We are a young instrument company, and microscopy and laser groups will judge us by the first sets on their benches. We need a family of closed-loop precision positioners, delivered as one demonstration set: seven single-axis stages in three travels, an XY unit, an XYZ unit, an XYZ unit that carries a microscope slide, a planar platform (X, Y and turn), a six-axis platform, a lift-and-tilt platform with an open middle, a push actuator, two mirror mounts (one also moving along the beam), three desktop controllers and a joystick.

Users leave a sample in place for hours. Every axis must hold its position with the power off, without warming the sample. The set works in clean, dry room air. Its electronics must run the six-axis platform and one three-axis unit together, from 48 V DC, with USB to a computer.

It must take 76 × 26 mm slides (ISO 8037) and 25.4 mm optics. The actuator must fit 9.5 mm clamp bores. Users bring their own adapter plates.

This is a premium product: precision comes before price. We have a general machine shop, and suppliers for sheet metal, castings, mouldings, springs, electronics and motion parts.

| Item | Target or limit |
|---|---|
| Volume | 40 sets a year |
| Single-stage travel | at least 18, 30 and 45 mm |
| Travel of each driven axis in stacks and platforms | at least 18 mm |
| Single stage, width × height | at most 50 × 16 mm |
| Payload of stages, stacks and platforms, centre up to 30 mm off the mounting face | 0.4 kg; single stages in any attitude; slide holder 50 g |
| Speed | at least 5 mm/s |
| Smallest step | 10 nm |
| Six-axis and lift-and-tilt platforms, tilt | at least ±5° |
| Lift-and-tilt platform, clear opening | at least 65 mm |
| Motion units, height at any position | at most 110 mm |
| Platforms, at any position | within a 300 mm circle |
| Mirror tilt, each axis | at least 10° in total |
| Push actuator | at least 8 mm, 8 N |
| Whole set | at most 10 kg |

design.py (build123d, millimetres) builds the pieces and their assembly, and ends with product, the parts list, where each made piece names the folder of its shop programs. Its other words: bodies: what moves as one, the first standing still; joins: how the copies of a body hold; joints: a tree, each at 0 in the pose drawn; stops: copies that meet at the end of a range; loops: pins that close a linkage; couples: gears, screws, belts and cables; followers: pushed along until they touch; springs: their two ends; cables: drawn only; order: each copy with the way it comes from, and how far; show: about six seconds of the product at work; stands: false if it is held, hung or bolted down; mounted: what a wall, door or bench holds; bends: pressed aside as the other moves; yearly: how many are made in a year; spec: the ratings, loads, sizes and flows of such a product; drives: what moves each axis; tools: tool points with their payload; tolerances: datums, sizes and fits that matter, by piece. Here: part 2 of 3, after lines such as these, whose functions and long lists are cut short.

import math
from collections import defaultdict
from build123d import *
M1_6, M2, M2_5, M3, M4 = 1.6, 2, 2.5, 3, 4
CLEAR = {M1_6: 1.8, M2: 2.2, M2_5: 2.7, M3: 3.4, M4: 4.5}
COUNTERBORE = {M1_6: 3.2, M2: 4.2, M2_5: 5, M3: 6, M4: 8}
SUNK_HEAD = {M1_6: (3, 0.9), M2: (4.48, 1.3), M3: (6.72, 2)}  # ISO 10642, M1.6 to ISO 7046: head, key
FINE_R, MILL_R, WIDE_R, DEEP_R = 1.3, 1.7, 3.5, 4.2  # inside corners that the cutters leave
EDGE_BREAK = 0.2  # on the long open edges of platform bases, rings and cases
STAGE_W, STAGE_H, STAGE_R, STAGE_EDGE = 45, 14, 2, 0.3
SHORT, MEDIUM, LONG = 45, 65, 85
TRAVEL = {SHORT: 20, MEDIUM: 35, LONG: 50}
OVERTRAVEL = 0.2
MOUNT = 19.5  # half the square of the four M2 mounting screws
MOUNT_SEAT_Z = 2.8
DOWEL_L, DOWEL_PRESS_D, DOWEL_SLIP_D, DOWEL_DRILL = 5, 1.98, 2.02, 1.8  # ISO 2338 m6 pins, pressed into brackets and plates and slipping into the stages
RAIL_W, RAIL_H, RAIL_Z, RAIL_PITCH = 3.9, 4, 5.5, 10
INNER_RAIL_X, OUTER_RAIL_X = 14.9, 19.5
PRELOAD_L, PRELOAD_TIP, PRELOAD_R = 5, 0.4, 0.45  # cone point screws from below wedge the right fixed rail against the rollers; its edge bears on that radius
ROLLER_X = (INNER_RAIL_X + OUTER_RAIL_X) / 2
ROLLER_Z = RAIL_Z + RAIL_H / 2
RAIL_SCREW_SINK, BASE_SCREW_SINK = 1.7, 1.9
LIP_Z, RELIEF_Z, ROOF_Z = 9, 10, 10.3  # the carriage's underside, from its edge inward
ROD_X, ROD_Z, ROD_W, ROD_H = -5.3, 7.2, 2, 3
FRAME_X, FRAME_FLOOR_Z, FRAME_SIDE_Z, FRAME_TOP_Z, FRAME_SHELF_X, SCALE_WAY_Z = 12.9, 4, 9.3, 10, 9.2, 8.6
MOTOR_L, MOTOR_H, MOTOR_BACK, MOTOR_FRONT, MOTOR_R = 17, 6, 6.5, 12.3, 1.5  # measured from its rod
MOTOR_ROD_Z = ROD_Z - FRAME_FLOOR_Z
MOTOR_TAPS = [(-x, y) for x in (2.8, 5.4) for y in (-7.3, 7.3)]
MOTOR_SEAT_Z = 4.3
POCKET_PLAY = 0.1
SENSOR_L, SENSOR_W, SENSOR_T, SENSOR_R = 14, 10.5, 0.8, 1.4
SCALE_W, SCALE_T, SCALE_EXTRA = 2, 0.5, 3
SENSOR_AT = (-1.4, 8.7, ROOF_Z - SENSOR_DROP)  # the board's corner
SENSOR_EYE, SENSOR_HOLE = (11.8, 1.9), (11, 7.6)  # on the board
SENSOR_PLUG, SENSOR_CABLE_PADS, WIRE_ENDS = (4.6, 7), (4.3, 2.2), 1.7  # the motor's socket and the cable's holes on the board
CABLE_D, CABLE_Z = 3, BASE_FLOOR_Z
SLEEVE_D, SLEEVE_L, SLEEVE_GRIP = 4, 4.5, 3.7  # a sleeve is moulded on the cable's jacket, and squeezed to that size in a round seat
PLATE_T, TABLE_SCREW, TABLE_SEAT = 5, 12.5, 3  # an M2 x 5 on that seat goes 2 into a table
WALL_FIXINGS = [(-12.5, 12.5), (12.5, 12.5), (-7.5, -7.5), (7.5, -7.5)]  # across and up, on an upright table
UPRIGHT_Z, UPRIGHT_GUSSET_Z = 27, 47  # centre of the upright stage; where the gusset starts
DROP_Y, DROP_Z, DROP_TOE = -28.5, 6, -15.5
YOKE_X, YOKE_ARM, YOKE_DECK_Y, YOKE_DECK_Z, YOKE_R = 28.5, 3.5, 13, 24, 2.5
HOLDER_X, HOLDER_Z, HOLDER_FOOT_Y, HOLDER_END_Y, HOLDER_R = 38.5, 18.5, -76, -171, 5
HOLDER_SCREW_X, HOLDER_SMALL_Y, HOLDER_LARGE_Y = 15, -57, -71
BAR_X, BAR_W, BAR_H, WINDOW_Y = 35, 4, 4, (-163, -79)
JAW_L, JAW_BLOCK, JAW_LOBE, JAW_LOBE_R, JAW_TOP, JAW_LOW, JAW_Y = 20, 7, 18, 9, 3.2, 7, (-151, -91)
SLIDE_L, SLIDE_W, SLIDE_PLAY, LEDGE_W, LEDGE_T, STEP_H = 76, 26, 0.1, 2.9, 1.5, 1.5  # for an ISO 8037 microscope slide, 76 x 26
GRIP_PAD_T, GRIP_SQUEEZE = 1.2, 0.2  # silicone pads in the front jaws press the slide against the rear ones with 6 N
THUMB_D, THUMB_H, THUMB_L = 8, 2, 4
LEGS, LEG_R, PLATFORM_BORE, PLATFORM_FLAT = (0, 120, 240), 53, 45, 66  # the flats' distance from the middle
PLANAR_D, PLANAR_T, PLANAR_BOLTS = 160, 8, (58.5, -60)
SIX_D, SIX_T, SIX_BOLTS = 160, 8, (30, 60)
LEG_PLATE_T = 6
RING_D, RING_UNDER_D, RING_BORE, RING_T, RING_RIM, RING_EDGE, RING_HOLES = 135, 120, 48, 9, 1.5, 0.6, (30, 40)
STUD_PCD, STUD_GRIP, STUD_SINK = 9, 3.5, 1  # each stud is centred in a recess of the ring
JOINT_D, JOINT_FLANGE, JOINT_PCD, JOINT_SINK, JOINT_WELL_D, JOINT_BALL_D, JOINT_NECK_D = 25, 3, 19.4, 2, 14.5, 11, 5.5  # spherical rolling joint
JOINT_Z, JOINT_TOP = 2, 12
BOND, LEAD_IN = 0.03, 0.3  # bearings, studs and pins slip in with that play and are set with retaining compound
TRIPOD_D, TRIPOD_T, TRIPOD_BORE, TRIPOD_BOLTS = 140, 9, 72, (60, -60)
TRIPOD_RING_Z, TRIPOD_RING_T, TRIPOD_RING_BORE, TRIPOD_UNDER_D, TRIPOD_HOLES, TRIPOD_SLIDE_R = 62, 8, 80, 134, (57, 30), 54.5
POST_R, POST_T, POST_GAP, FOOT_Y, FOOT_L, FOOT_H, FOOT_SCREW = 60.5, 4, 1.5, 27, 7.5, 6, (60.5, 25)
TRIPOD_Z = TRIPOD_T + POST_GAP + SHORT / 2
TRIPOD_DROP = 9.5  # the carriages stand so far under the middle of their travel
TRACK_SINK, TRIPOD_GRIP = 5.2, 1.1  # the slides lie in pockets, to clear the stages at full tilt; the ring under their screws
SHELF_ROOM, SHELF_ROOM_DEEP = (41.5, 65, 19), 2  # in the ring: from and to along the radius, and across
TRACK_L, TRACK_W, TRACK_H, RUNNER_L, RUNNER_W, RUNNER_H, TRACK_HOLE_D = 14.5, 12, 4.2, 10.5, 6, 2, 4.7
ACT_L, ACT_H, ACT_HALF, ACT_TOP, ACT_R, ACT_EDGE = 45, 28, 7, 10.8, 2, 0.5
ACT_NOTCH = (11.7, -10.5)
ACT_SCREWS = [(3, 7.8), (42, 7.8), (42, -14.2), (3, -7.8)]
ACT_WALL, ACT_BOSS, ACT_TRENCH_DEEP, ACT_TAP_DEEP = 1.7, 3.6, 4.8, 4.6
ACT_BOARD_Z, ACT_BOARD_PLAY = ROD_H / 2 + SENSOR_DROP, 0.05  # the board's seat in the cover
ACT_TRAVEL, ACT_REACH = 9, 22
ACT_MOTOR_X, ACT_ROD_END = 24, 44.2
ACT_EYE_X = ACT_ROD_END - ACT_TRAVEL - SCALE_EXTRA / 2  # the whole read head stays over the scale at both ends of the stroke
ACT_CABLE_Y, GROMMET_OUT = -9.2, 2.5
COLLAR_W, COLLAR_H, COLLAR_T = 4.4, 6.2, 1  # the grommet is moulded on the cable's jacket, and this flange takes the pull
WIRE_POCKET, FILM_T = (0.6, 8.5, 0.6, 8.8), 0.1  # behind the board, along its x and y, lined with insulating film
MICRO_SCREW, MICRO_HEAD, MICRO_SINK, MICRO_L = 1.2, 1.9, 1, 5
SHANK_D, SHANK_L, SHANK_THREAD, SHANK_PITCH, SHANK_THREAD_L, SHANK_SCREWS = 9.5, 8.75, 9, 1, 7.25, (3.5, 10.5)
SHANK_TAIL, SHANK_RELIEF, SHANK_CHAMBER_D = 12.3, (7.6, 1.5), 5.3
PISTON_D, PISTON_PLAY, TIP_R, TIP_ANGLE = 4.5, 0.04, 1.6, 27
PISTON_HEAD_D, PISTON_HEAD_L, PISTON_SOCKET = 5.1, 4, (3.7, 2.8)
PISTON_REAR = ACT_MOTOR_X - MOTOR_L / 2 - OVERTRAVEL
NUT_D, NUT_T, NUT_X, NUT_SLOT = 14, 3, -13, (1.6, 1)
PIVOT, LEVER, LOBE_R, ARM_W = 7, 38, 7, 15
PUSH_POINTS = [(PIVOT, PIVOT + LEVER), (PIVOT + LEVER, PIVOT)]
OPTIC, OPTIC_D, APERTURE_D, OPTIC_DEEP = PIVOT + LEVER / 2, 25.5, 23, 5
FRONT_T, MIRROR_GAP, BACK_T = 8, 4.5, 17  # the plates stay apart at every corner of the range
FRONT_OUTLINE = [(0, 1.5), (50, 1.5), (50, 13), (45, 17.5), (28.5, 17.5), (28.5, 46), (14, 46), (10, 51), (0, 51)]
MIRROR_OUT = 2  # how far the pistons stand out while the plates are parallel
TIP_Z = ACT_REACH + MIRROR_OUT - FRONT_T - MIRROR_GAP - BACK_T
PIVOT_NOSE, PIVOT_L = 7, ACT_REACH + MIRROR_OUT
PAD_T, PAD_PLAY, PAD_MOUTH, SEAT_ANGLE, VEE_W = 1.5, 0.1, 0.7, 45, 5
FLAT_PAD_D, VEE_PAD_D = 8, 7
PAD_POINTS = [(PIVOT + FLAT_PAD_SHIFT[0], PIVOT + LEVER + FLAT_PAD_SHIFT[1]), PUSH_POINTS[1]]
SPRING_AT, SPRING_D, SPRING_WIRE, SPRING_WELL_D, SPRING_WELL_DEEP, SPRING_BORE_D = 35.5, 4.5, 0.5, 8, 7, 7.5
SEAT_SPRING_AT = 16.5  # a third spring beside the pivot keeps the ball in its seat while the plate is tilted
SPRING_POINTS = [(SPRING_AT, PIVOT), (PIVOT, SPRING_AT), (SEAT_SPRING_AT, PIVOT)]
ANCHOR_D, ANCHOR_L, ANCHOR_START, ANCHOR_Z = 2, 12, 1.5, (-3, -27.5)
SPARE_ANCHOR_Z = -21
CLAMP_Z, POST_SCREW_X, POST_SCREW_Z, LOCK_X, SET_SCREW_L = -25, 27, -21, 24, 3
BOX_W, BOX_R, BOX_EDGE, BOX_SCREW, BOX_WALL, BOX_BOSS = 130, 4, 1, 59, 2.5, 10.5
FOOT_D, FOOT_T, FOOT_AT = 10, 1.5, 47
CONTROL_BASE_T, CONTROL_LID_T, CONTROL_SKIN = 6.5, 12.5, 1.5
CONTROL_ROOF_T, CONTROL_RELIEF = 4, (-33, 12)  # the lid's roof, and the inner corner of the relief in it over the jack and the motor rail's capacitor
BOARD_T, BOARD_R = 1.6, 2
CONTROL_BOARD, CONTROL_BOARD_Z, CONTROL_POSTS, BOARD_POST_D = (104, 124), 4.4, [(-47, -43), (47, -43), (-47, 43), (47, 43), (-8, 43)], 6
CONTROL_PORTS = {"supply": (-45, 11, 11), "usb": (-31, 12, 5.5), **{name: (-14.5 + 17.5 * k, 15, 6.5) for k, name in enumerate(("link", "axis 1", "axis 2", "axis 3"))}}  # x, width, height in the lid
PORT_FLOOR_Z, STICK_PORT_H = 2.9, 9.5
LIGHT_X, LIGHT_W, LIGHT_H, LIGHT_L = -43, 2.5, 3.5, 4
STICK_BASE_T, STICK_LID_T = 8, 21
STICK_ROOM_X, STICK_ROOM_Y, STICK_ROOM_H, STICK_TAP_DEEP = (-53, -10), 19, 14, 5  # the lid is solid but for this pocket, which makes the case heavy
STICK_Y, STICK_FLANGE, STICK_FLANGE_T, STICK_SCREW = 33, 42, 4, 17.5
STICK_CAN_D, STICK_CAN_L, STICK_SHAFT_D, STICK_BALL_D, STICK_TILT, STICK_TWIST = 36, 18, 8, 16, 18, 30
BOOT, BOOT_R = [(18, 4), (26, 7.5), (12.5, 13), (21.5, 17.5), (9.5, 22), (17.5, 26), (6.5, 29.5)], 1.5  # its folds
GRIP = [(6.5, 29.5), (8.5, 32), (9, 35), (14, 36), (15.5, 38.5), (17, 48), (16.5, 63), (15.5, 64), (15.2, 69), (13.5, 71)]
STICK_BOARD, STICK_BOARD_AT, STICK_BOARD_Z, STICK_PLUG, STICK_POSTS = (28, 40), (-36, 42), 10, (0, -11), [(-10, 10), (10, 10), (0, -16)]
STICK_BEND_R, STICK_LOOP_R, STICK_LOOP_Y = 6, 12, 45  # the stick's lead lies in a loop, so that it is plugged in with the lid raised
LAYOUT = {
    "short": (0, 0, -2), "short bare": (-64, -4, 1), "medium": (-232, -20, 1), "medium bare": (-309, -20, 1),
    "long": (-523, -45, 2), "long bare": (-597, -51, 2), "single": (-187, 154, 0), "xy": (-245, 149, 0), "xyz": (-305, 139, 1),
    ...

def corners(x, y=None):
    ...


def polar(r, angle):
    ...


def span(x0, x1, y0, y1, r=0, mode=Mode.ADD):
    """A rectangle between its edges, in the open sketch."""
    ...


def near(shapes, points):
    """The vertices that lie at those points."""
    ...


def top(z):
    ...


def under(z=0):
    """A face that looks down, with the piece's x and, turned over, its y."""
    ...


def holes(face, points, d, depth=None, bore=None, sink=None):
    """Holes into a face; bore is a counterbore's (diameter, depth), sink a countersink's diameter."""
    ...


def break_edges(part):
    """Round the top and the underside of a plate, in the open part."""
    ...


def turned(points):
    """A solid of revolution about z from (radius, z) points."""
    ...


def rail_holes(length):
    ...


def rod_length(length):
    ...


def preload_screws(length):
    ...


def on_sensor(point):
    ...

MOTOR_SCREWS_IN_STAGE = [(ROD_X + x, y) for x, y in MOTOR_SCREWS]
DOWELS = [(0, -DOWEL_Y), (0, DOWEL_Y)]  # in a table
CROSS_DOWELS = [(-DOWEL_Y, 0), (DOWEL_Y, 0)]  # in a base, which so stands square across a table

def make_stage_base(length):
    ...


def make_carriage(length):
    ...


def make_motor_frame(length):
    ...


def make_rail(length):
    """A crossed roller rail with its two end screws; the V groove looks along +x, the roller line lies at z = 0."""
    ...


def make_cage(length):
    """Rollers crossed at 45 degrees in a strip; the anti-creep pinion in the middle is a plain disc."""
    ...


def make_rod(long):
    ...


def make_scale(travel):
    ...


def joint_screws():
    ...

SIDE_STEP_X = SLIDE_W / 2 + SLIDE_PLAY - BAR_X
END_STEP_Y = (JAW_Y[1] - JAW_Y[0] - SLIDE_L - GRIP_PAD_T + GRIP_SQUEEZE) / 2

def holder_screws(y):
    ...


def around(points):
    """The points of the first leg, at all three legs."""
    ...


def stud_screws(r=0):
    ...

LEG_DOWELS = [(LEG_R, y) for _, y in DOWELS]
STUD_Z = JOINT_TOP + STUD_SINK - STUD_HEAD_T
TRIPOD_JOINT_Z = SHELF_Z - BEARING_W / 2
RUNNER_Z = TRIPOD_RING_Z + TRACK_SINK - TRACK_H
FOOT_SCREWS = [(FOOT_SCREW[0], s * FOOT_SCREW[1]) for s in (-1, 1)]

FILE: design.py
def make_tripod_ring():
    bore, thick = TRIPOD_RING_BORE / 2, TRIPOD_RING_T
    with BuildPart() as ring:
        add(turned([(bore, EDGE_BREAK), (bore + EDGE_BREAK, 0), (TRIPOD_UNDER_D / 2, 0), (TRIPOD_D / 2, thick - RING_RIM), (TRIPOD_D / 2, thick), (bore, thick)]))
        chamfer(ring.faces().sort_by(Axis.Z)[-1].edges(), RING_EDGE)
        with BuildSketch():
            with PolarLocations(TRIPOD_SLIDE_R, len(LEGS)):
                RectangleRounded(TRACK_L + 2 * MILL_R, TRACK_W + 2 * POCKET_PLAY, MILL_R)
        extrude(amount=TRACK_SINK, mode=Mode.SUBTRACT)
        with BuildSketch():
            with PolarLocations(0, len(LEGS)):
                span(*SHELF_ROOM[:2], -SHELF_ROOM[2] / 2, SHELF_ROOM[2] / 2, MILL_R)
        extrude(amount=SHELF_ROOM_DEEP, mode=Mode.SUBTRACT)
        holes(top(thick), around([polar(TRIPOD_HOLES[0], s * TRIPOD_HOLES[1]) for s in (-1, 1)]), M2_5)
        holes(top(thick), around(stud_screws(TRIPOD_SLIDE_R)), CLEAR[M1_6], bore=(COUNTERBORE[M1_6], thick - TRACK_SINK - TRIPOD_GRIP))
    return ring.part


# ================================================================ push actuator
ACT_MOTOR_SCREWS = [(ACT_MOTOR_X + y, -x) for x, y in MOTOR_TAPS]
ACT_SHANK_SCREWS = [(x, 0) for x in SHANK_SCREWS]
ACT_BOARD = (ACT_EYE_X - SENSOR_EYE[1], -SENSOR_EYE[0])
ACT_ROD_L = ACT_ROD_END - PISTON_REAR + PISTON_SOCKET[1]


def wire_pocket():
    (x, y), (y0, y1, x0, x1) = ACT_BOARD, WIRE_POCKET
    span(x + x0, x + x1, y + y0, y + y1, FINE_R)


def make_film():
    with BuildPart() as film:
        with BuildSketch(top(ACT_BOARD_Z + WIRE_ENDS)):
            wire_pocket()
            offset(amount=-POCKET_PLAY)
        extrude(amount=-FILM_T)
    return film.part


def make_actuator_half(side):
    """The housing (side -1) or the cover (side 1); they part in the plane of the piston."""
    low, front, rear = ACT_TOP - ACT_H, ACT_MOTOR_X - MOTOR_L / 2 - POCKET_PLAY, ACT_L - ACT_WALL
    outside = top(ACT_HALF) if side > 0 else under(-ACT_HALF)
    with BuildPart() as half:
        with BuildSketch() as outline:
            Polygon((0, ACT_TOP), (0, ACT_NOTCH[1]), ACT_NOTCH, (ACT_NOTCH[0], low), (ACT_L, low), (ACT_L, ACT_TOP), align=None)
            fillet(outline.vertices(), ACT_R)
        extrude(amount=side * ACT_HALF)
        chamfer(half.faces().sort_by(Axis.Z)[-1 if side > 0 else 0].edges(), ACT_EDGE)
        with BuildSketch() as room:  # for motor, board and wires
            span(front, rear, low + ACT_WALL, ACT_TOP - ACT_WALL)
            for y0, y1 in ((ACT_TOP, ACT_SCREWS[1][1] - M2), (low, ACT_SCREWS[2][1] + M2)):
                span(rear - ACT_BOSS, ACT_L, y0, y1, mode=Mode.SUBTRACT)
            fillet(room.vertices(), FINE_R)
        extrude(amount=ACT_BOARD_Z - SENSOR_T if side > 0 else -MOTOR_ROD_Z, mode=Mode.SUBTRACT)
        with BuildSketch():  # the rod's end runs into the rear wall
            span(ACT_EYE_X, ACT_ROD_END + OVERTRAVEL, -2.5, 2.5, FINE_R)
        extrude(amount=side * 2.3, mode=Mode.SUBTRACT)
        with BuildSketch():  # trench behind the shank
            span(SHANK_TAIL, front + 2 * FINE_R * (side > 0) + POCKET_PLAY, -6.5, 6.5, FINE_R)
        extrude(amount=side * ACT_TRENCH_DEEP, mode=Mode.SUBTRACT)
        holes(Plane.YZ.offset(SHANK_TAIL), [(0, 0)], SHANK_D, SHANK_TAIL)
        holes(Plane.YZ.offset(ACT_L), [(ACT_CABLE_Y, 0)], SLEEVE_GRIP, ACT_WALL)
        holes(outside, ACT_SHANK_SCREWS, CLEAR[M1_6], ACT_HALF, sink=SUNK_HEAD[M1_6][0])
        if side > 0:
            holes(outside, ACT_SCREWS, CLEAR[M2], sink=SUNK_HEAD[M2][0])
            with BuildSketch():  # this seat places the read head
                with Locations((ACT_BOARD[0] + SENSOR_W / 2, ACT_BOARD[1] + SENSOR_L / 2)):
                    RectangleRounded(SENSOR_W + 2 * ACT_BOARD_PLAY, SENSOR_L + 2 * ACT_BOARD_PLAY, SENSOR_R)
            extrude(amount=ACT_BOARD_Z, mode=Mode.SUBTRACT)
            with BuildSketch(top(ACT_BOARD_Z)):  # for the wire ends behind the board
                wire_pocket()
            extrude(amount=WIRE_ENDS, mode=Mode.SUBTRACT)
        else:
            holes(top(0), ACT_SCREWS, M2, ACT_TAP_DEEP)
            holes(outside, [(x, -y) for x, y in ACT_MOTOR_SCREWS], MICRO_SCREW + 0.1, bore=(MICRO_HEAD + 0.1, MICRO_SINK))
    return half.part


def make_shank():
    """Along z, which runs rearward from the actuator's front face."""
    nose, r, thread = -SHANK_L - SHANK_THREAD_L, SHANK_D / 2, SHANK_THREAD / 2
    stop = PISTON_REAR - PISTON_HEAD_L - ACT_TRAVEL - OVERTRAVEL
    with BuildPart() as shank:
        add(turned([(PISTON_D / 2, nose), (thread - 0.7, nose), (thread, nose + 0.7), (thread, -SHANK_L - SHANK_RELIEF[1]), (SHANK_RELIEF[0] / 2, -SHANK_L - SHANK_RELIEF[1]), (SHANK_RELIEF[0] / 2, -SHANK_L),
                    (r, -SHANK_L), (r, SHANK_TAIL - LEAD_IN), (r - LEAD_IN, SHANK_TAIL), (SHANK_CHAMBER_D / 2, SHANK_TAIL), (SHANK_CHAMBER_D / 2, stop), (PISTON_D / 2, stop)]))
        holes(Plane.XZ.offset(r), [(0, x) for x in SHANK_SCREWS], M1_6)
    return shank.part


def tip_points(r):
    """Where a ball tip at z = 0 runs into its cone, and where the cone reaches the radius r."""
    touch = (TIP_R * math.cos(math.radians(TIP_ANGLE)), TIP_R * (1 - math.sin(math.radians(TIP_ANGLE))))
    return touch, (r, touch[1] + (r - touch[0]) / math.tan(math.radians(TIP_ANGLE)))


def tip(r):
    """Draws ball and cone; gives the cone's end."""
    touch, end = tip_points(r)
    RadiusArc((0, 0), touch, -TIP_R)
    Line(touch, end)
    return end


def make_piston():
    r, head, long = (PISTON_D - PISTON_PLAY) / 2, PISTON_HEAD_D / 2, ACT_REACH + PISTON_REAR
    socket, deep = PISTON_SOCKET[0] / 2, long - PISTON_SOCKET[1]
    with BuildPart() as piston:
        with BuildSketch(Plane.XZ):
            with BuildLine():
                Polyline(tip(r), (r, long - PISTON_HEAD_L), (head, long - PISTON_HEAD_L), (head, long), (socket, long), (socket, deep), (0, deep), (0, 0))
            make_face()
        revolve(axis=Axis.Z)
    return piston.part


def make_ring_nut():
    with BuildPart() as nut:
        add(turned([(SHANK_THREAD / 2, 0), (NUT_D / 2 - LEAD_IN, 0), (NUT_D / 2, LEAD_IN), (NUT_D / 2, NUT_T - LEAD_IN), (NUT_D / 2 - LEAD_IN, NUT_T), (SHANK_THREAD / 2, NUT_T)]))
        with BuildSketch():
            for s in (-1, 1):
                span(s * (NUT_D / 2 - NUT_SLOT[1]), s * NUT_D, -NUT_SLOT[0] / 2, NUT_SLOT[0] / 2, 0.7)
        extrude(amount=NUT_T, mode=Mode.SUBTRACT)
    return nut.part


def make_grommet():
    """z = 0 on the inside of the wall."""
    with BuildPart() as grommet:
        with BuildSketch():
            Circle(SLEEVE_D / 2)
        extrude(amount=ACT_WALL + GROMMET_OUT)
        with BuildSketch():
            SlotOverall(COLLAR_H, COLLAR_W, rotation=90)
        extrude(amount=-COLLAR_T)
        holes(top(ACT_WALL + GROMMET_OUT), [(0, 0)], CABLE_D)
    return grommet.part


def make_micro_screw():
    with BuildPart() as screw:
        add(turned([(0, -MICRO_L), (MICRO_SCREW / 2, -MICRO_L), (MICRO_SCREW / 2, 0), (MICRO_HEAD / 2, 0), (MICRO_HEAD / 2, MICRO_SINK - 0.1), (0, MICRO_SINK - 0.1)]))
        with BuildSketch(top(MICRO_SINK)):
            Rectangle(1.1, 0.3)
            Rectangle(0.3, 1.1)
        extrude(amount=-0.6, mode=Mode.SUBTRACT)
    return screw.part


# ================================================================ mirror mount
BACK_Z = -FRONT_T - MIRROR_GAP
FROM_BELOW = Plane((0, 0, 0), x_dir=(1, 0, 0), z_dir=(0, -1, 0))  # its points are (x, z)
FROM_LEFT = Plane((0, 0, 0), x_dir=(0, -1, 0), z_dir=(-1, 0, 0))  # its points are (-y, z)
ANCHOR_DEEP = ANCHOR_START + ANCHOR_L + 1


def anchor_holes(z, deep):
    """The springs hook on pins that are bonded in from two edges."""
    holes(FROM_BELOW, [(SPRING_AT, z)], ANCHOR_D + BOND, deep)
    holes(FROM_LEFT, [(-SPRING_AT, z)], ANCHOR_D + BOND, deep)


def make_mirror_front():
    cone = FRONT_T + TIP_Z - TIP_R + TIP_R / math.sin(math.radians(SEAT_ANGLE))
    with BuildPart() as plate:
        with BuildSketch() as outline:
            Polygon(*FRONT_OUTLINE, align=None)
            fillet(near(outline.vertices(), FRONT_OUTLINE[:1]), 5)
            fillet(near(outline.vertices(), [FRONT_OUTLINE[k] for k in (1, 2, 3, 6, 7, 8)]), WIDE_R)
            with Locations((OPTIC, OPTIC)):
                Circle(APERTURE_D / 2, mode=Mode.SUBTRACT)
        extrude(amount=-FRONT_T)
        holes(top(0), [(OPTIC, OPTIC)], OPTIC_D, OPTIC_DEEP)  # seat for a 25.4 mm optic
        back = under(-FRONT_T)
        for (x, y), d in zip(PAD_POINTS, (FLAT_PAD_D, VEE_PAD_D)):
            holes(back, [(x, -y)], d + PAD_PLAY, FRONT_T + TIP_Z + PAD_T, sink=d + PAD_PLAY + 2 * PAD_MOUTH)
        holes(back, [(x, -y) for x, y in SPRING_POINTS], SPRING_WELL_D, SPRING_WELL_DEEP)
        with Locations((PIVOT, PIVOT, -FRONT_T)):  # the pivot's seat
            Cone(cone * math.tan(math.radians(SEAT_ANGLE)), 0, cone, align=(Align.CENTER, Align.CENTER, Align.MIN), mode=Mode.SUBTRACT)
        anchor_holes(ANCHOR_Z[0], ANCHOR_DEEP)
        holes(FROM_BELOW, [(SEAT_SPRING_AT, ANCHOR_Z[0])], ANCHOR_D + BOND, ANCHOR_DEEP)
        with BuildSketch(FROM_BELOW.offset(-FRONT_OUTLINE[5][1])):  # for the screw that locks the optic
            with Locations((LOCK_X, -OPTIC_DEEP / 2)):
                Circle(M2 / 2)
        extrude(amount=APERTURE_D / 2, mode=Mode.SUBTRACT)
    return plate.part


def make_mirror_back():
    end = PIVOT + LEVER + LOBE_R
    with BuildPart() as plate:
        with BuildSketch(top(BACK_Z)) as outline:
            Polygon((0, 0), (end, 0), (end, ARM_W), (ARM_W, ARM_W), (ARM_W, end), (0, end), align=None)
            fillet(near(outline.vertices(), [(end, 0), (end, ARM_W), (ARM_W, end), (0, end), (0, 0)]), LOBE_R)
            fillet(near(outline.vertices(), [(ARM_W, ARM_W)]), OPTIC - ARM_W)
        extrude(amount=-BACK_T)
        holes(top(BACK_Z), [(PIVOT, PIVOT), *PUSH_POINTS], SHANK_D + 0.02)
        holes(top(BACK_Z), SPRING_POINTS, SPRING_BORE_D)
        for z in (ANCHOR_Z[1], SPARE_ANCHOR_Z):
            anchor_holes(z, ARM_W)
        holes(FROM_BELOW, [(SEAT_SPRING_AT, ANCHOR_Z[1])], ANCHOR_D + BOND, ANCHOR_DEEP)
        above, right = Plane((0, ARM_W, 0), x_dir=(1, 0, 0), z_dir=(0, 1, 0)), Plane.YZ.offset(ARM_W)
        holes(above.offset(1), [(POST_SCREW_X, -POST_SCREW_Z)], CLEAR[M4], bore=(COUNTERBORE[M4], M4 + 2))  # for the post's screw
        holes(above, [(PIVOT + LEVER, -CLAMP_Z)], M2, ARM_W - PIVOT)
        holes(right, [(PIVOT + LEVER, CLAMP_Z)], M2, ARM_W - PIVOT)
        holes(FROM_LEFT, [(-PIVOT, CLAMP_Z)], M2, PIVOT)
    return plate.part


def make_pivot_post():
    r = SHANK_D / 2
    with BuildPart() as post:
        with BuildSketch(Plane.XZ):
            with BuildLine():
                Polyline(tip(PISTON_D / 2), (PISTON_D / 2, PIVOT_NOSE), (r, PIVOT_NOSE + r - PISTON_D / 2), (r, PIVOT_L), (0, PIVOT_L), (0, 0))
            make_face()
        revolve(axis=Axis.Z)
    return post.part


SPRING_L = ANCHOR_Z[0] - ANCHOR_Z[1] + ANCHOR_D  # the hooks bear on the far sides of the pins


def make_spring():
    return turned([(SPRING_D / 2 - SPRING_WIRE, 0), (SPRING_D / 2, 0), (SPRING_D / 2, SPRING_L), (SPRING_D / 2 - SPRING_WIRE, SPRING_L)])


def make_pad(vee):
    """Sapphire for a piston's tip, which reaches z = 0; the V groove points at the pivot and keeps the plate from rolling."""
    d = VEE_PAD_D if vee else FLAT_PAD_D
    with BuildPart() as pad:
        with BuildSketch(top(PAD_T)):
            Circle(d / 2)
        root = TIP_R * (math.sqrt(2) - 1)
        extrude(amount=-PAD_T - vee * (VEE_W / 2 - root))
        if vee:
            with BuildSketch(Plane.YZ):
                Polygon((0, root), (d, root - d), (-d, root - d), align=None)
            extrude(amount=d, both=True, mode=Mode.SUBTRACT)
    return pad.part


# ================================================================ controller and joystick
def box_room():
    """The inside of a case, with a boss in each corner, as a sketch of its own."""
    inner, boss = BOX_W / 2 - BOX_WALL, BOX_W / 2 - BOX_BOSS
    with BuildSketch(mode=Mode.PRIVATE) as room:
        Rectangle(2 * inner, 2 * boss)
        Rectangle(2 * boss, 2 * inner)
        fillet(room.vertices(), WIDE_R)
    return room.sketch


def box_lid(low, high):
    with BuildPart() as lid:
        with BuildSketch(top(low)):
            RectangleRounded(BOX_W, BOX_W, BOX_R)
        extrude(amount=high)
        chamfer(lid.faces().sort_by(Axis.Z)[-1].edges(), BOX_EDGE)
        chamfer(lid.faces().sort_by(Axis.Z)[0].edges(), EDGE_BREAK)
        holes(top(low + high), corners(BOX_SCREW), CLEAR[M3], sink=SUNK_HEAD[M3][0])
    return lid.part


def port(x, wide):
    span(x - wide / 2, x + wide / 2, BOX_W / 2 - BOX_WALL, BOX_W / 2)


def make_controller_base():
    with BuildPart() as base:
        with BuildSketch():
            RectangleRounded(BOX_W, BOX_W, BOX_R)
        extrude(amount=CONTROL_BASE_T)
        break_edges(base)
        extrude(top(CONTROL_SKIN) * box_room(), amount=CONTROL_BASE_T, mode=Mode.SUBTRACT)
        with BuildSketch(top(CONTROL_SKIN)):
            with Locations(*CONTROL_POSTS):
                Circle(BOARD_POST_D / 2)
        extrude(amount=CONTROL_BOARD_Z - CONTROL_SKIN)
        with BuildSketch(top(PORT_FLOOR_Z)):  # for the plugs
            for x, wide, _ in CONTROL_PORTS.values():
                port(x, wide)
        extrude(amount=CONTROL_BASE_T, mode=Mode.SUBTRACT)
        holes(top(CONTROL_BOARD_Z), CONTROL_POSTS, M2)
        holes(top(CONTROL_BASE_T), corners(BOX_SCREW), M3)
    return base.part


def make_controller_lid():
    with BuildPart() as lid:
        add(box_lid(CONTROL_BASE_T, CONTROL_LID_T))
        extrude(top(CONTROL_BASE_T) * box_room(), amount=CONTROL_LID_T - CONTROL_ROOF_T, mode=Mode.SUBTRACT)
        with BuildSketch(top(CONTROL_BASE_T)):  # relief over the tall parts
            span(BOX_BOSS - BOX_W / 2, *CONTROL_RELIEF, BOX_W / 2 - BOX_WALL, WIDE_R)
        extrude(amount=CONTROL_LID_T - CONTROL_SKIN, mode=Mode.SUBTRACT)
        for x, wide, high in CONTROL_PORTS.values():
            with BuildSketch(top(CONTROL_BASE_T)):
                port(x, wide)
            extrude(amount=high, mode=Mode.SUBTRACT)
        with BuildSketch(top(CONTROL_BASE_T)):
            span(LIGHT_X - LIGHT_W / 2, LIGHT_X + LIGHT_W / 2, -BOX_W / 2, BOX_WALL - BOX_W / 2)
        extrude(amount=LIGHT_H, mode=Mode.SUBTRACT)
    return lid.part


def make_board(size, posts):
    with BuildPart() as board:
        with BuildSketch():
            RectangleRounded(*size, BOARD_R)
            with Locations(*posts):
                Circle(CLEAR[M2] / 2, mode=Mode.SUBTRACT)
        extrude(amount=BOARD_T)
    return board.part


def make_light_pipe():
    with BuildPart() as pipe:
        Box(LIGHT_W - 0.1, LIGHT_L, LIGHT_H, align=(Align.CENTER, Align.MIN, Align.MIN))
    return pipe.part


def make_foot():
    return turned([(0, 0), (0, -FOOT_T), (0.42 * FOOT_D, -FOOT_T), (FOOT_D / 2, -0.4 * FOOT_T), (FOOT_D / 2, 0)])


STICK_TOP = STICK_BASE_T + STICK_LID_T
STICK_SCREWS = [(x, STICK_Y + y) for x, y in corners(STICK_SCREW)]
STICK_BOARD_POSTS = [(STICK_BOARD_AT[0] + x, STICK_BOARD_AT[1] + y) for x, y in STICK_POSTS]


def make_joystick_base():
    with BuildPart() as base:
        with BuildSketch():
            RectangleRounded(BOX_W, BOX_W, BOX_R)
        extrude(amount=STICK_BASE_T)
        break_edges(base)
        with BuildSketch(top(STICK_BASE_T)):
            with Locations(*STICK_BOARD_POSTS):
                Circle(BOARD_POST_D / 2)
        extrude(amount=STICK_BOARD_Z - STICK_BASE_T)
        holes(top(STICK_BOARD_Z), STICK_BOARD_POSTS, M2)
        holes(top(STICK_BASE_T), corners(BOX_SCREW), M3)
    return base.part


def make_joystick_lid():
    with BuildPart() as lid:
        add(box_lid(STICK_BASE_T, STICK_LID_T))
        with BuildSketch(top(STICK_BASE_T)):
            span(*STICK_ROOM_X, STICK_ROOM_Y, BOX_W / 2 - BOX_WALL, WIDE_R)
        extrude(amount=STICK_ROOM_H, mode=Mode.SUBTRACT)
        with BuildSketch(top(STICK_BASE_T)):
            port(STICK_BOARD_AT[0], CONTROL_PORTS["usb"][1])
        extrude(amount=STICK_PORT_H, mode=Mode.SUBTRACT)
        holes(top(STICK_TOP), [(0, STICK_Y)], STICK_CAN_D + 0.5, STICK_LID_T)
        holes(top(STICK_TOP), STICK_SCREWS, M2, STICK_TAP_DEEP)
    return lid.part


def make_stick_body():
    """Flange and can of the Hall joystick; z = 0 on the lid, where the lever pivots."""
    with BuildPart() as body:
        with BuildSketch():
            RectangleRounded(STICK_FLANGE, STICK_FLANGE, WIDE_R)
        extrude(amount=STICK_FLANGE_T)
        with BuildSketch():
            Circle(STICK_CAN_D / 2)
        extrude(amount=-STICK_CAN_L)
        Sphere(STICK_BALL_D / 2 + 0.05, mode=Mode.SUBTRACT)
        holes(top(STICK_FLANGE_T), corners(STICK_SCREW), CLEAR[M2], STICK_FLANGE_T, bore=(COUNTERBORE[M2], STICK_FLANGE_T - 1.5))
    return body.part


def make_stick_lever():
    shaft = STICK_SHAFT_D / 2
    with BuildPart() as lever:
        add(turned([(0, 0), (shaft, 0), (shaft, GRIP[0][1]), *GRIP, (0, GRIP[-1][1])]))
        Sphere(STICK_BALL_D / 2)
        with BuildSketch(top(GRIP[-1][1])):  # its two buttons
            Circle(GRIP[-1][0] - 3)
            Rectangle(2, 2 * GRIP[-1][0], mode=Mode.SUBTRACT)
        extrude(amount=1)
    return lever.part


def make_stick_boot():
    with BuildPart() as boot:
        with BuildSketch(Plane.XZ):
            with BuildLine():
                FilletPolyline(*BOOT, radius=BOOT_R)
                inside = [(r - BOOT[-1][0] + STICK_SHAFT_D / 2, z) for r, z in BOOT]
                FilletPolyline(*inside, radius=BOOT_R)
                Line(BOOT[0], inside[0])
                Line(BOOT[-1], inside[-1])
            make_face()
        revolve(axis=Axis.Z)
    return boot.part


# ================================================================ putting it together
places, bodies = defaultdict(list), defaultdict(list, bench=[])
joins, joints, stops, loops, couples, followers, springs, drives, tools, cables, order, mounted = ([] for _ in range(12))
X, Y, Z = (1, 0, 0), (0, 1, 0), (0, 0, 1)
FLIP = Rot(180, 0, 0)
SIZE = {SHORT: "Short", MEDIUM: "Medium", LONG: "Long"}


def point(at, x=0, y=0, z=0):
    return [round(v, 4) for v in (at * Pos(x, y, z)).position]


def way(at, direction, sign=1):
    return [round(sign * v, 6) for v in (at * Pos(*direction)).position - at.position]


def put(piece, at, body="bench"):
    places[piece].append(at)
    bodies[body].append(f"{piece}-{len(places[piece])}")
    return bodies[body][-1]


def fit(copies, at, direction=Z, travel=20, sign=1, steps=order):
    """A step of assembly: the copies come in from that direction of the frame at."""
    steps.append({"put": [copies] if isinstance(copies, str) else copies, "from": way(at, direction, sign), "travel": travel})
    return copies


def screws(kind, at, points, z, body, steps=order):
    """Screws that go in along -z of the frame at, their heads bearing at z."""
    return fit([put(kind, at * Pos(x, y, z), body) for x, y in points], at, travel=16, steps=steps)


def group(name, steps, at, direction=Z, travel=20, sign=1, into=order):
    into.append({"group": name, "steps": steps})
    fit("@" + name, at, direction, travel, sign, into)


def lead(d, body, at, *through):
    cables.append({"d": d, "finish": "black rubber", "through": [[body, point(at, *p), way(at, heading)] for p, heading in through]})


def dowels(at, points, body, steps, pressed_in=None):
    """Two pins that stand half in each of two faces that meet at z = 0 of the frame at; they come from +z."""
    pins = fit([put("Dowel pin", at * Pos(x, y, -DOWEL_L / 2), body) for x, y in points], at, travel=8, steps=steps)
    joins.extend([pin, pressed_in, "press"] for pin in pins if pressed_in)

def drive_unit(name, at, moved, on, length, strong, steps):
    """Motor, rod, and the sensor board on its cable, into the motor frame; gives the rod."""
    motor = put("Strong motor" if strong else "Motor", at * Pos(ROD_X, 0, ROD_Z), on)
    rod = put("Strong rod" if strong else f"{SIZE[length]} rod", moved * Pos(ROD_X, 0, ROD_Z), name)
    fit([motor, rod], at, steps=steps)
    screws("Screw M1.6x8", at, MOTOR_SCREWS_IN_STAGE, FRAME_FLOOR_Z + MOTOR_SEAT_Z, on, steps)
    fit(put("Sensor board", at * Pos(*SENSOR_AT), on), at, steps=steps)
    screws("Screw M1.6x4", at, [on_sensor(SENSOR_HOLE)], SENSOR_AT[2] + SENSOR_T, on, steps)
    drives.append({"joint": name, "by": [motor, rod], "rated": 10 if strong else 5, "peak": 11 if strong else 6, "speed": 8, "brake": True})  # no brake of its own: the legs lock the rod
    (x, y), board = on_sensor(SENSOR_PLUG), SENSOR_AT[2] + SENSOR_T
    lead(0.4, on, at, ((x, MOTOR_L / 2, board + 1.6), Y), ((x, y - 2, board + 0.8), Y), ((x, y, board + 0.3), (0, 0.9, -0.4)))
    lead(CABLE_D, on, at, ((0.2, on_sensor(SENSOR_CABLE_PADS)[1] + 2, CABLE_Z + 1.5), (0, 0.87, -0.5)), ((0, SHORT / 2 - SLEEVE_L, CABLE_Z), Y), ((0, length / 2, CABLE_Z), Y))
    return rod


def stage(name, at, on="bench", length=SHORT, look="gold", strong=False, screwed=False, driven=True, off=0, steps=order):
    """One stage, finished aside, its carriage off the middle by so much; without its drive it is a free slide. Gives the frame of its table and its carriage."""
    size, half, moved = SIZE[length], TRAVEL[length] / 2, at * Pos(0, off, 0)
    rail, bare, built = f"{size} rail", " bare" if look == "bare" else "", []
    low, high = -half - off, half - off
    slide = {"type": "slide", "on": on, "axis": way(at, Y)}
    joints.append({"name": name, "moves": name, "at": point(at, 0, 0, ROLLER_Z), "range": [low, high], **slide})
    base = fit(put(f"{size} base {look}", at, on), at, steps=built)
    sides = {-1: f"{name} left cage", 1: f"{name} right cage"}
    for s, side in sides.items():  # each guide goes in as a set; the left one is pushed against its shoulder
        inner = put(rail, at * Pos(s * INNER_RAIL_X, 0, ROLLER_Z) * Rot(0, 0, 90 - 90 * s), on)
        cage = put(f"{size} cage", at * Pos(s * ROLLER_X, off / 2, ROLLER_Z), side)
        outer = put(rail, moved * Pos(s * OUTER_RAIL_X, 0, ROLLER_Z) * Rot(0, 0, 90 + 90 * s), name)
        fit([inner, cage, outer], at, steps=built)
        screws("Screw M1.6x6", at * FLIP, [(s * INNER_RAIL_X, y) for y in rail_holes(length)], -BASE_SCREW_SINK, on, built)
        joints.append({"name": side, "moves": side, "at": point(at, s * ROLLER_X, 0, ROLLER_Z), "range": [low / 2, high / 2], **slide})
        couples.append({"follows": side, "drive": name, "ratio": 0.5, "between": [cage, outer], "unit": True})  # the guide's own rack and pinion
    if driven:
        fit(put("Cable sleeve", at * Pos(0, length / 2, CABLE_Z), on), at, steps=built)
    frame = fit(put(f"{size} motor frame{bare}", at, on), at, steps=built)
    aside = []
    carriage = fit(put(f"{size} carriage{bare}", moved, name), at, steps=aside)
    if driven:
        rod = drive_unit(name, at, moved, on, length, strong, built)
        scale = fit(put(f"{size} scale", moved * Pos(*on_sensor(SENSOR_EYE), ROOF_Z), name), at, Z, 10, -1, aside)
        joins.extend([[scale, carriage, "glue"], [rod, carriage, "glue"]])  # the rod last of all, through the hole in the front tab
        group(f"{name} table", aside, at, travel=12, into=built)
    else:
        screws("Screw M1.6x3", at, MOTOR_SCREWS_IN_STAGE, FRAME_FLOOR_Z, on, built)
        built.extend(aside)
    screws("Screw M1.6x6", moved, [(s * OUTER_RAIL_X, y) for s in (-1, 1) for y in rail_holes(length)], STAGE_H - RAIL_SCREW_SINK, name, built)
    # The preload is set before the right fixed rail's screws get their last turn.
    screws("Preload screw", at * FLIP, [(x, -y) for x, y in preload_screws(length)], PRELOAD_L - RAIL_Z - PRELOAD_R + PRELOAD_TIP / 2, on, built)
    group(f"{name} stage", built, at, into=steps)
    if screwed:  # the carriage is run to each end in turn, which uncovers two of the holes
        for s, shift in ((1, low), (-1, high)):
            screws("Screw M2x6", at, [(x, s * MOUNT) for x in (-MOUNT, MOUNT)], MOUNT_SEAT_Z, on, steps)
            steps[-1]["aside"] = {copy: way(at, Y, shift * share) for body, share in ((name, 1), (sides[-1], 0.5), (sides[1], 0.5)) for copy in bodies[body]}
    else:
        mounted.append(base)
    stops.extend({"joint": name, "at": v, "between": [carriage, frame]} for v in (low, high))
    return moved * Pos(0, 0, STAGE_H), carriage


def stand(unit, z=0):
    x, y, turn = LAYOUT[unit]
    return Pos(x, y, z) * Rot(0, 0, turn)


def frame(origin, x_dir, z_dir):
    return Location(Plane(origin, x_dir=x_dir, z_dir=z_dir))


def tool(copy, at, kg):
    tools.append({"on": copy, "at": point(at), "payload_kg": kg})


def single(unit, length, look="gold"):
    table, carriage = stage(unit, stand(unit), length=length, look=look)
    tool(carriage, table, 0.5)


def cross(name, at, leg=False, look="gold"):
    """Two stages, the upper one turned a quarter against the lower. In a platform's leg the lower one is a free slide, and faces the other way."""
    table, _ = stage(f"{name} y", at * Rot(0, 0, 180 * leg), screwed=leg, driven=not leg)
    dowels(table, DOWELS, f"{name} y", order)
    _, carriage = stage(f"{name} x", table * Rot(0, 0, -90), f"{name} y", look=look, screwed=True)
    return at * Pos(0, 0, 2 * STAGE_H), carriage


def upright(name, at, piece, y, z, cable):
    """A bracket on the stack, and a strong stage on its front face, its cable leaving upward (1) or downward (-1)."""
    body, face, aside = f"{name} x", at * frame((0, y, z), (cable, 0, 0), (0, -1, 0)), []
    bracket = fit(put(piece, at, body), at, steps=aside)
    dowels(at * FLIP, CROSS_DOWELS, body, aside, bracket)
    dowels(face, CROSS_DOWELS, body, aside, bracket)
    group(f"{name} bracket", aside, at, travel=30)
    screws("Screw M2x5", at, corners(TABLE_SCREW), TABLE_SEAT, body)
    return stage(f"{name} z", face, body, strong=True, screwed=True)


def hanging(name, at):
    """The stage on a drop bracket hangs cable up, where no stage below can reach the cable; its notch so faces up too"""
    return upright(name, at, "Drop bracket", DROP_Y, DROP_Z, 1)[0]


def xy_stack():
    table, carriage = cross("xy", stand("xy"), look="black")
    tool(carriage, table, 0.5)


def xyz_stack():
    at, _ = cross("xyz", stand("xyz"))
    table, carriage = upright("xyz", at, "Upright bracket", -STAGE_W / 2, UPRIGHT_Z, -1)
    tool(carriage, table, 0.5)


def holder_stack():
    at, body = stand("holder"), "holder z"
    table, aside = hanging("holder", cross("holder", at)[0]), []
    dowels(table * FLIP, DOWELS, body, aside, fit(put("Holder bracket", at, body), table, steps=aside))
    group("holder arm", aside, table)
    screws("Screw M2x5", table, WALL_FIXINGS, TABLE_SEAT, body)
    carrier = fit(put("Holder frame", at, body), at, Y, 30, -1)
    screws("Sunk screw M2x8", at, holder_screws(HOLDER_SMALL_Y), HOLDER_Z, body)
    screws("Sunk screw M3x8", at, holder_screws(HOLDER_LARGE_Y), HOLDER_Z, body)
    for side in (1, -1):
        for y, inward in zip(JAW_Y, (1, -1)):
            seat = at * Pos(side * BAR_X, y, HOLDER_Z) * Rot(0, 0, 90 - 90 * side)
            jaw = put("Left jaw" if side * inward > 0 else "Right jaw", seat, body)
            order.append({"put": [jaw], "path": [way(seat, X, -7), way(seat, Z, 15)]})
            if inward > 0:
                pad = fit(put("Grip pad", seat * Pos(SIDE_STEP_X - LEDGE_W / 2, side * (END_STEP_Y + GRIP_PAD_T / 2), LEDGE_T - JAW_LOW), body), at)
                joins.append([pad, jaw, "glue"])
            screws("Thumb screw", seat, [(0, 0)], THUMB_L, body)
    tool(carrier, at * Pos(0, sum(JAW_Y) / 2, HOLDER_Z), 0.5)


def ball_joint(at, leg, ring):
    """A rolling joint with its stud, screwed to the leg; its preload keeps the stud where it is turned for the ring's screws."""
    aside, centre = [], at * Pos(0, 0, JOINT_Z)
    fit([put("Joint body", at, leg), put("Joint ball", centre, ring)], at, steps=aside)
    fit(put("Joint stud", at * Pos(0, 0, STUD_Z) * Rot(0, 0, -90), ring), at, steps=aside)
    group(f"{leg} joint", aside, at)
    screws("Screw M2x5", at, joint_screws(), JOINT_FLANGE - JOINT_SINK, leg)
    return point(centre)


def platform(name, base, thick, lifts):
    """Each leg is driven along the tangent, and upward if it lifts, and slides freely along the radius: the ring has one drive for each freedom."""
    at, ring, centres = stand(name), f"{name} ring", []
    mounted.append(fit(put(base, at), at))
    dowels(at * Pos(0, 0, thick), around(LEG_DOWELS), "bench", order, mounted[-1])
    for k, angle in enumerate(LEGS, 1):
        leg, aside = f"{name} {k}", []
        table, _ = cross(leg, at * Rot(0, 0, angle) * Pos(LEG_R, 0, thick) * Rot(0, 0, 90), leg=True)
        if lifts:
            face, body, high = hanging(leg, table), f"{leg} z", YOKE_DECK_Z
            dowels(face * FLIP, DOWELS, body, aside, fit(put("Lift yoke", table, body), at, steps=aside))
            order.extend([{"group": f"{leg} yoke", "steps": aside}, {"put": [f"@{leg} yoke"], "path": [way(face, Z, DOWEL_L / 2 + 0.5), way(at, Z, 50)]}])
            screws("Screw M2x6", face, corners(MOUNT), TABLE_SEAT, body)
        else:
            body, high = f"{leg} x", LEG_PLATE_T
            dowels(table * FLIP, CROSS_DOWELS, body, aside, fit(put("Leg plate", table, body), at, steps=aside))
            group(f"{leg} plate", aside, at)
            screws("Screw M2x5", table, corners(TABLE_SCREW), TABLE_SEAT, body)
        centres.append((body, ball_joint(table * Pos(0, 0, high), body, ring)))
    deck = at * Pos(0, 0, thick + 2 * STAGE_H + high + JOINT_TOP)
    plate = fit(put("Top ring", deck, ring), at)
    screws("Ring screw M1.6x6", deck, around(stud_screws(LEG_R)), STUD_GRIP, ring)
    # The range is what the other two legs allow while the first stands still; without lifts the ring can only turn.
    freedom = {"type": "ball", "range": {"tilt": [-6, 6], "lean": [-6, 6], "turn": [-6, 6]}} if lifts else {"type": "hinge", "range": [-6, 6]}
    joints.append({"name": ring, "on": centres[0][0], "moves": ring, "at": centres[0][1], "axis": Z, **freedom})
    loops.extend({"between": [ring, body], "at": centre, "axis": Z, "type": "ball"} for body, centre in centres[1:])
    tool(plate, deck * Pos(0, 0, RING_T), 0.5)


def tripod():
    at, ring, steps, legs = stand("tripod"), "tripod ring", [], []
    names = [f"tripod {k}" for k in (1, 2, 3)]
    mounted.append(fit(put("Tripod base", at), at, steps=steps))
    for leg, angle in zip(names, LEGS):
        seat, built, aside, top_part = at * Rot(0, 0, angle), [], [], []
        face = seat * frame((POST_R, 0, TRIPOD_Z), Y, (-1, 0, 0))
        dowels(face, CROSS_DOWELS, "bench", built, fit(put("Tripod post", seat), at, steps=built))
        table, _ = stage(leg, face, strong=True, screwed=True, off=TRIPOD_DROP, steps=built)
        centre, runner_body, slide = seat * Pos(TRIPOD_SLIDE_R, 0, TRIPOD_JOINT_Z), f"{leg} runner", seat * Pos(TRIPOD_SLIDE_R, 0, RUNNER_Z)
        lifter = fit(put("Tripod lifter", seat, leg), at, steps=aside)
        dowels(table * FLIP, DOWELS, leg, aside, lifter)
        outer, inner = fit([put("Bearing outer ring", centre, leg), put("Bearing inner ring", centre, runner_body)], at, steps=aside)
        stud = fit(put("Tripod stud", centre, runner_body), at, steps=top_part)  # screwed to the slide while its pin can still be gripped
        fit([put("Slide track", slide, ring), put("Slide runner", slide, runner_body)], at, steps=top_part)
        screws("Sunk screw M2x5", slide, [(0, 0)], RUNNER_H, runner_body, top_part)
        group(f"{leg} slider", top_part, at, into=aside)
        joins.extend([[outer, lifter, "glue"], [stud, inner, "glue"]])
        group(f"{leg} head", aside, table, travel=30, into=built)
        screws("Screw M2x5", table * Rot(0, 0, 180), WALL_FIXINGS, TABLE_SEAT, leg, built)
        group(f"{leg} leg", built, at, into=steps)
        legs.append((leg, runner_body, point(centre), point(slide, 0, 0, RUNNER_H / 2), way(seat, X)))
    screws("Screw M2x6", at * FLIP, around(FOOT_SCREWS), TABLE_SEAT - TRIPOD_T, "bench", steps)
    deck = at * Pos(0, 0, TRIPOD_RING_Z)
    plate = fit(put("Tripod ring", deck, ring), at, steps=steps)
    screws("Screw M1.6x3", deck, around(stud_screws(TRIPOD_SLIDE_R)), TRACK_SINK + TRIPOD_GRIP, ring, steps)
    group("tripod", steps, at)
    for joint in joints:  # each leg has its whole 20 mm; the controller keeps the legs within 14 mm of each other, which is 10 degrees of tilt
        if joint["name"] in names:
            joint["after"] = {leg: -TRIPOD_DROP for leg in names if leg != joint["name"]}
    for k, (leg, runner, centre, track, radial) in enumerate(legs):
        slide = {"name": f"{leg} slide", "type": "slide", "at": track, "axis": radial, "range": [-2, 2]}
        if k == 0:  # the bearing itself tilts 16 degrees and turns all round; this is what the ring asks of it
            joints.append({"name": f"{leg} ball", "type": "ball", "on": leg, "moves": runner, "at": centre, "axis": Z, "range": {"tilt": [-10, 10], "lean": [-10, 10], "turn": [-2, 2]}})
            joints.append({**slide, "on": runner, "moves": ring})
        else:
            joints.append({**slide, "on": ring, "moves": runner})
            loops.append({"between": [runner, leg], "at": centre, "axis": Z, "type": "ball"})
    tool(plate, deck * Pos(0, 0, TRIPOD_RING_T), 1)


def actuator(name, at, out, steps, nut=False):
    """A push actuator whose piston stands out by so much; gives the piston."""
    along = frame((0, 0, 0), (0, 1, 0), (1, 0, 0))
    housing = fit(put("Actuator housing", at), at, steps=steps)
    aside = []
    shank = fit(put("Shank", at * along), at, steps=aside)
    piston = fit(put("Piston", at * Pos(-ACT_REACH - out, 0, 0) * along, name), at, X, 45, steps=aside)
    across = Rot(0, 0, -90)
    motor = put("Strong motor", at * Pos(ACT_MOTOR_X, 0, 0) * across)
    rod = put("Actuator rod", at * Pos(ACT_ROD_END - out - ACT_ROD_L / 2, 0, 0) * across, name)
    fit([motor, rod], at, X, steps=aside)
    scale = fit(put("Actuator scale", at * Pos(ACT_ROD_END - out - (ACT_TRAVEL + SCALE_EXTRA) / 2, 0, ROD_H / 2 + SCALE_T) * across, name), at, X, steps=aside)
    group(f"{name} drive", aside, at, into=steps)
    screws("Screw M1.2x5", at * FLIP, [(x, -y) for x, y in ACT_MOTOR_SCREWS], ACT_HALF - MICRO_SINK, "bench", steps)
    grommet = fit(put("Cable grommet", at * Pos(ACT_L - ACT_WALL, ACT_CABLE_Y, 0) * along), at, steps=steps)
    aside, seat = [], at * frame((*ACT_BOARD, ACT_BOARD_Z), (0, 1, 0), (0, 0, -1))
    cover = fit(put("Actuator cover", at), at, steps=aside)
    film = fit(put("Insulating film", at), at, Z, 10, -1, aside)
    board = fit(put("Sensor board", seat), at, Z, 10, -1, aside)
    group(f"{name} cover", aside, at, into=steps)
    screws("Sunk screw M2x10", at, ACT_SCREWS, ACT_HALF, "bench", steps)
    for face in (at, at * FLIP):
        screws("Sunk screw M1.6x4", face, ACT_SHANK_SCREWS, ACT_HALF, "bench", steps)
    if nut:
        fit(put("Ring nut", at * Pos(NUT_X, 0, 0) * along * Rot(0, 0, 60)), at, X, 25, -1, steps)
    joins.extend([[rod, piston, "glue"], [scale, rod, "glue"], [film, cover, "glue"], [board, cover, "glue"], [grommet, housing, "clamp"]])
    joints.append({"name": name, "type": "slide", "on": "bench", "moves": name, "at": point(at, -SHANK_L), "axis": way(at, X, -1), "range": [-out, ACT_TRAVEL - out]})
    stops.extend([{"joint": name, "at": -out, "between": [piston, motor]}, {"joint": name, "at": ACT_TRAVEL - out, "between": [piston, shank]}])
    drives.append({"joint": name, "by": [motor, rod], "rated": 10, "peak": 10, "speed": 8, "brake": True})  # the legs lock the rod
    motor_end, loop_y, plug = ACT_MOTOR_X + MOTOR_L / 2, -MOTOR_FRONT - 1.6, (ACT_BOARD[0] + SENSOR_PLUG[1], ACT_BOARD[1] + SENSOR_PLUG[0], ACT_BOARD_Z - SENSOR_T - 0.3)
    lead(0.4, "bench", at, ((motor_end, loop_y + 4, -2), X), ((motor_end + 2, loop_y + 2, -2), (0, -1, 0)), ((motor_end, loop_y, -2), (-1, 0, 0)), ((ACT_MOTOR_X - 4, loop_y, -2), (-1, 0, 0)),
         ((ACT_MOTOR_X - 6.4, loop_y, 0.4), Z), ((ACT_MOTOR_X - 4, loop_y, 2.8), X), ((motor_end, loop_y, 2.8), X), (plug, (0.9, 0, 0.4)))  # a loop beside the motor lets the cover be lifted to unplug it
    lead(CABLE_D, "bench", at, ((ACT_EYE_X + 3, ACT_CABLE_Y + 0.6, 1.1), (0.9, -0.2, -0.4)), ((ACT_L - ACT_WALL - COLLAR_T, ACT_CABLE_Y, 0), X), ((ACT_L + GROMMET_OUT, ACT_CABLE_Y, 0), X))
    return piston


def lone_actuator():
    at = stand("actuator") * frame((0, 0, ACT_H - ACT_TOP), Y, X)
    piston = actuator("actuator", at, ACT_TRAVEL, order, nut=True)
    tool(piston, at * Pos(-ACT_REACH - ACT_TRAVEL, 0, 0), 1)


def mirror_mount(name, third):
    """With a third actuator for a pivot, the mirror also moves along the beam."""
    at = stand(name, ACT_TOP - PIVOT if third else 0) * frame((0, 0, 0), X, (0, -1, 0))
    plate, rear, pistons, steps = f"{name} plate", BACK_Z - BACK_T, [], []
    back = fit(put("Mirror back", at), at, steps=steps)
    if not third:
        mounted.append(back)
    aside = []
    front = fit(put("Mirror front", at, plate), at, steps=aside)
    pads = fit([put(pad, at * Pos(x, y, TIP_Z), plate) for pad, (x, y) in zip(("Flat pad", "Vee pad"), PAD_POINTS)], at, Z, 10, -1, aside)
    joins.extend([pad, front, "glue"] for pad in pads)
    screws("Optic screw", at * frame((LOCK_X, FRONT_OUTLINE[5][1], -OPTIC_DEEP / 2), X, Y), [(0, 0)], -4, plate, aside)  # backed off until an optic is put in
    group(f"{name} front", aside, at, into=steps)
    for (x, y), inward in zip(SPRING_POINTS, (Y, X, Y)):
        ends = [at * frame((x, y, z), Z, inward) * Pos(0, 0, ANCHOR_START - PIVOT) for z in ANCHOR_Z]
        first = fit(put("Anchor pin", ends[0], plate), at, inward, 16, -1, steps)
        spring = fit(put("Return spring", at * Pos(x, y, ANCHOR_Z[1] - ANCHOR_D / 2)), at, Z, 30, -1, steps)
        second = fit(put("Anchor pin", ends[1]), at, inward, 16, -1, steps)
        joins.extend([[first, front, "glue"], [second, back, "glue"]])
        springs.append({"copy": spring, "from": ["bench", point(at, x, y, ANCHOR_Z[1] - ANCHOR_D / 2)], "to": [plate, point(at, x, y, ANCHOR_Z[0] + ANCHOR_D / 2)]})
    seats = [("tilt", PUSH_POINTS[0], X, X), ("swing", PUSH_POINTS[1], (0, -1, 0), Y), ("piston", (PIVOT, PIVOT), (-1, 0, 0), (-1, 0, 0))]
    for role, (x, y), cover, clamp in seats:
        if role == "piston" and not third:
            fit(put("Pivot post", at * Pos(x, y, TIP_Z) * FLIP), at, Z, 30, -1, steps)
        else:
            aside = []
            pistons.append(actuator(f"{name} {role}", at * frame((x, y, rear), (0, 0, -1), cover), MIRROR_OUT, aside))
            group(f"{name} {role} actuator", aside, at, Z, 30, -1, steps)
        long = 2 if role == "piston" else SET_SCREW_L
        screws(f"Set screw M2x{long}", at * frame((x, y, CLAMP_Z), Z, clamp), [(0, 0)], SHANK_D / 2 + long, "bench", steps)
    group(name, steps, at, Y, 70)
    joints.append({"name": plate, "type": "ball", "on": f"{name} piston" if third else "bench", "moves": plate, "at": point(at, PIVOT, PIVOT, TIP_Z - TIP_R), "axis": way(at, Z),
                   "range": {"tilt": [-11, 11], "lean": [-11, 11], "turn": [-1, 1]}})
    followers.extend({"joint": f"{plate}.{sub}", "between": [pad, piston], "toward": toward} for sub, pad, piston, toward in zip(("tilt", "lean"), pads, pistons, (1, -1)))
    tool(front, at * Pos(OPTIC, OPTIC, 0), 0.01)


def feet(at, base, steps):
    pads = fit([put("Rubber foot", at * Pos(x, y, 0)) for x, y in corners(FOOT_AT)], at, Z, 5, -1, steps)
    joins.extend([pad, base, "glue"] for pad in pads)
    return pads


def controller(name, at):
    steps, aside = [], []
    base = fit(put("Controller base", at), at, steps=steps)
    pads = feet(at, base, steps)
    fit(put("Controller board", at * Pos(0, 0, CONTROL_BOARD_Z)), at, steps=steps)
    screws("Screw M2x5", at, CONTROL_POSTS, CONTROL_BOARD_Z + BOARD_T, "bench", steps)
    lid = fit(put("Controller lid", at), at, steps=aside)
    pipe = fit(put("Light pipe", at * Pos(LIGHT_X, -BOX_W / 2, CONTROL_BASE_T)), at, Z, 6, -1, aside)
    joins.append([pipe, lid, "glue"])
    group(f"{name} lid", aside, at, into=steps)
    screws("Sunk screw M3x16", at, corners(BOX_SCREW), CONTROL_BASE_T + CONTROL_LID_T, "bench", steps)
    group(name, steps, at)
    return lid, pads


def joystick():
    at, steps = stand("joystick", FOOT_T), []
    feet(at, fit(put("Joystick base", at), at, steps=steps), steps)
    board = at * Pos(*STICK_BOARD_AT, STICK_BOARD_Z)
    fit(put("Joystick board", board), at, steps=steps)
    screws("Screw M2x5", board, STICK_POSTS, BOARD_T, "bench", steps)
    aside, pivot = [], at * Pos(0, STICK_Y, STICK_TOP)
    fit(put("Joystick lid", at), at, steps=aside)
    fit([put("Stick body", pivot), put("Stick lever", pivot, "stick"), put("Stick boot", pivot)], at, travel=30, steps=aside)
    screws("Bright screw M2x4", pivot, corners(STICK_SCREW), 1.5, "bench", aside)
    group("joystick top", aside, at, travel=30, into=steps)
    screws("Sunk screw M3x25", at, corners(BOX_SCREW), STICK_TOP, "bench", steps)
    group("joystick", steps, at)
    joints.append({"name": "stick", "type": "ball", "on": "bench", "moves": "stick", "at": point(pivot), "axis": Z, "holds_by": "hand",  # the unit's own spring centres it
                   "range": {"tilt": [-STICK_TILT, STICK_TILT], "lean": [-STICK_TILT, STICK_TILT], "turn": [-STICK_TWIST, STICK_TWIST]}})
    x, y, z = -STICK_CAN_D / 2, STICK_Y - 6, STICK_TOP - 10
    plug = (STICK_BOARD_AT[0] + STICK_PLUG[0], STICK_BOARD_AT[1] + STICK_PLUG[1], STICK_BOARD_Z + BOARD_T + 2)
    right = x - STICK_BEND_R
    left = right - 2 * STICK_LOOP_R
    lead(1.6, "bench", at, ((x, y, z), (-1, 0, 0)), ((right, y + STICK_BEND_R, z), Y), ((right, STICK_LOOP_Y, z), Y), ((right - STICK_LOOP_R, STICK_LOOP_Y + STICK_LOOP_R, z), (-1, 0, 0)),
         ((left, STICK_LOOP_Y, z), (0, -1, 0)), ((left, plug[1] + STICK_BEND_R, z), (0, -1, 0)), ((left + STICK_BEND_R, plug[1], z), X), (plug, (0, 0, -1)))


for unit, length in (("short", SHORT), ("medium", MEDIUM), ("long", LONG)):
    single(unit, length)
    single(f"{unit} bare", length, "bare")
single("single", SHORT)
xy_stack()
xyz_stack()
holder_stack()
platform("planar", "Planar base", PLANAR_T, lifts=False)
platform("six", "Six axis base", SIX_T, lifts=True)
tripod()
lone_actuator()
mirror_mount("mirror", third=False)
mirror_mount("piston mirror", third=True)
controller("controller", stand("controller", FOOT_T))
lower_lid, _ = controller("lower controller", stand("controllers", FOOT_T))
_, upper_feet = controller("upper controller", stand("controllers", 2 * FOOT_T + CONTROL_BASE_T + CONTROL_LID_T))
joins.extend([pad, lower_lid, "rests"] for pad in upper_feet)
joystick()


def copies(name, piece):
    return [at * piece for at in places[name]]


if __name__ == "__main__":
    assembly = Compound(children=[
        *copies("Short base gold", make_stage_base(SHORT)),  # Short base gold
        *copies("Short base bare", make_stage_base(SHORT)),  # Short base bare
        *copies("Short base black", make_stage_base(SHORT)),  # Short base black
        *copies("Short carriage", make_carriage(SHORT)),  # Short carriage
        *copies("Short carriage bare", make_carriage(SHORT)),  # Short carriage bare
        *copies("Short motor frame", make_motor_frame(SHORT)),  # Short motor frame
        *copies("Short motor frame bare", make_motor_frame(SHORT)),  # Short motor frame bare
        *copies("Short rail", make_rail(SHORT)),  # Short rail
        *copies("Short cage", make_cage(SHORT)),  # Short cage
        *copies("Short rod", make_rod(rod_length(SHORT))),  # Short rod
        *copies("Short scale", make_scale(TRAVEL[SHORT])),  # Short scale
        *copies("Medium base gold", make_stage_base(MEDIUM)),  # Medium base gold
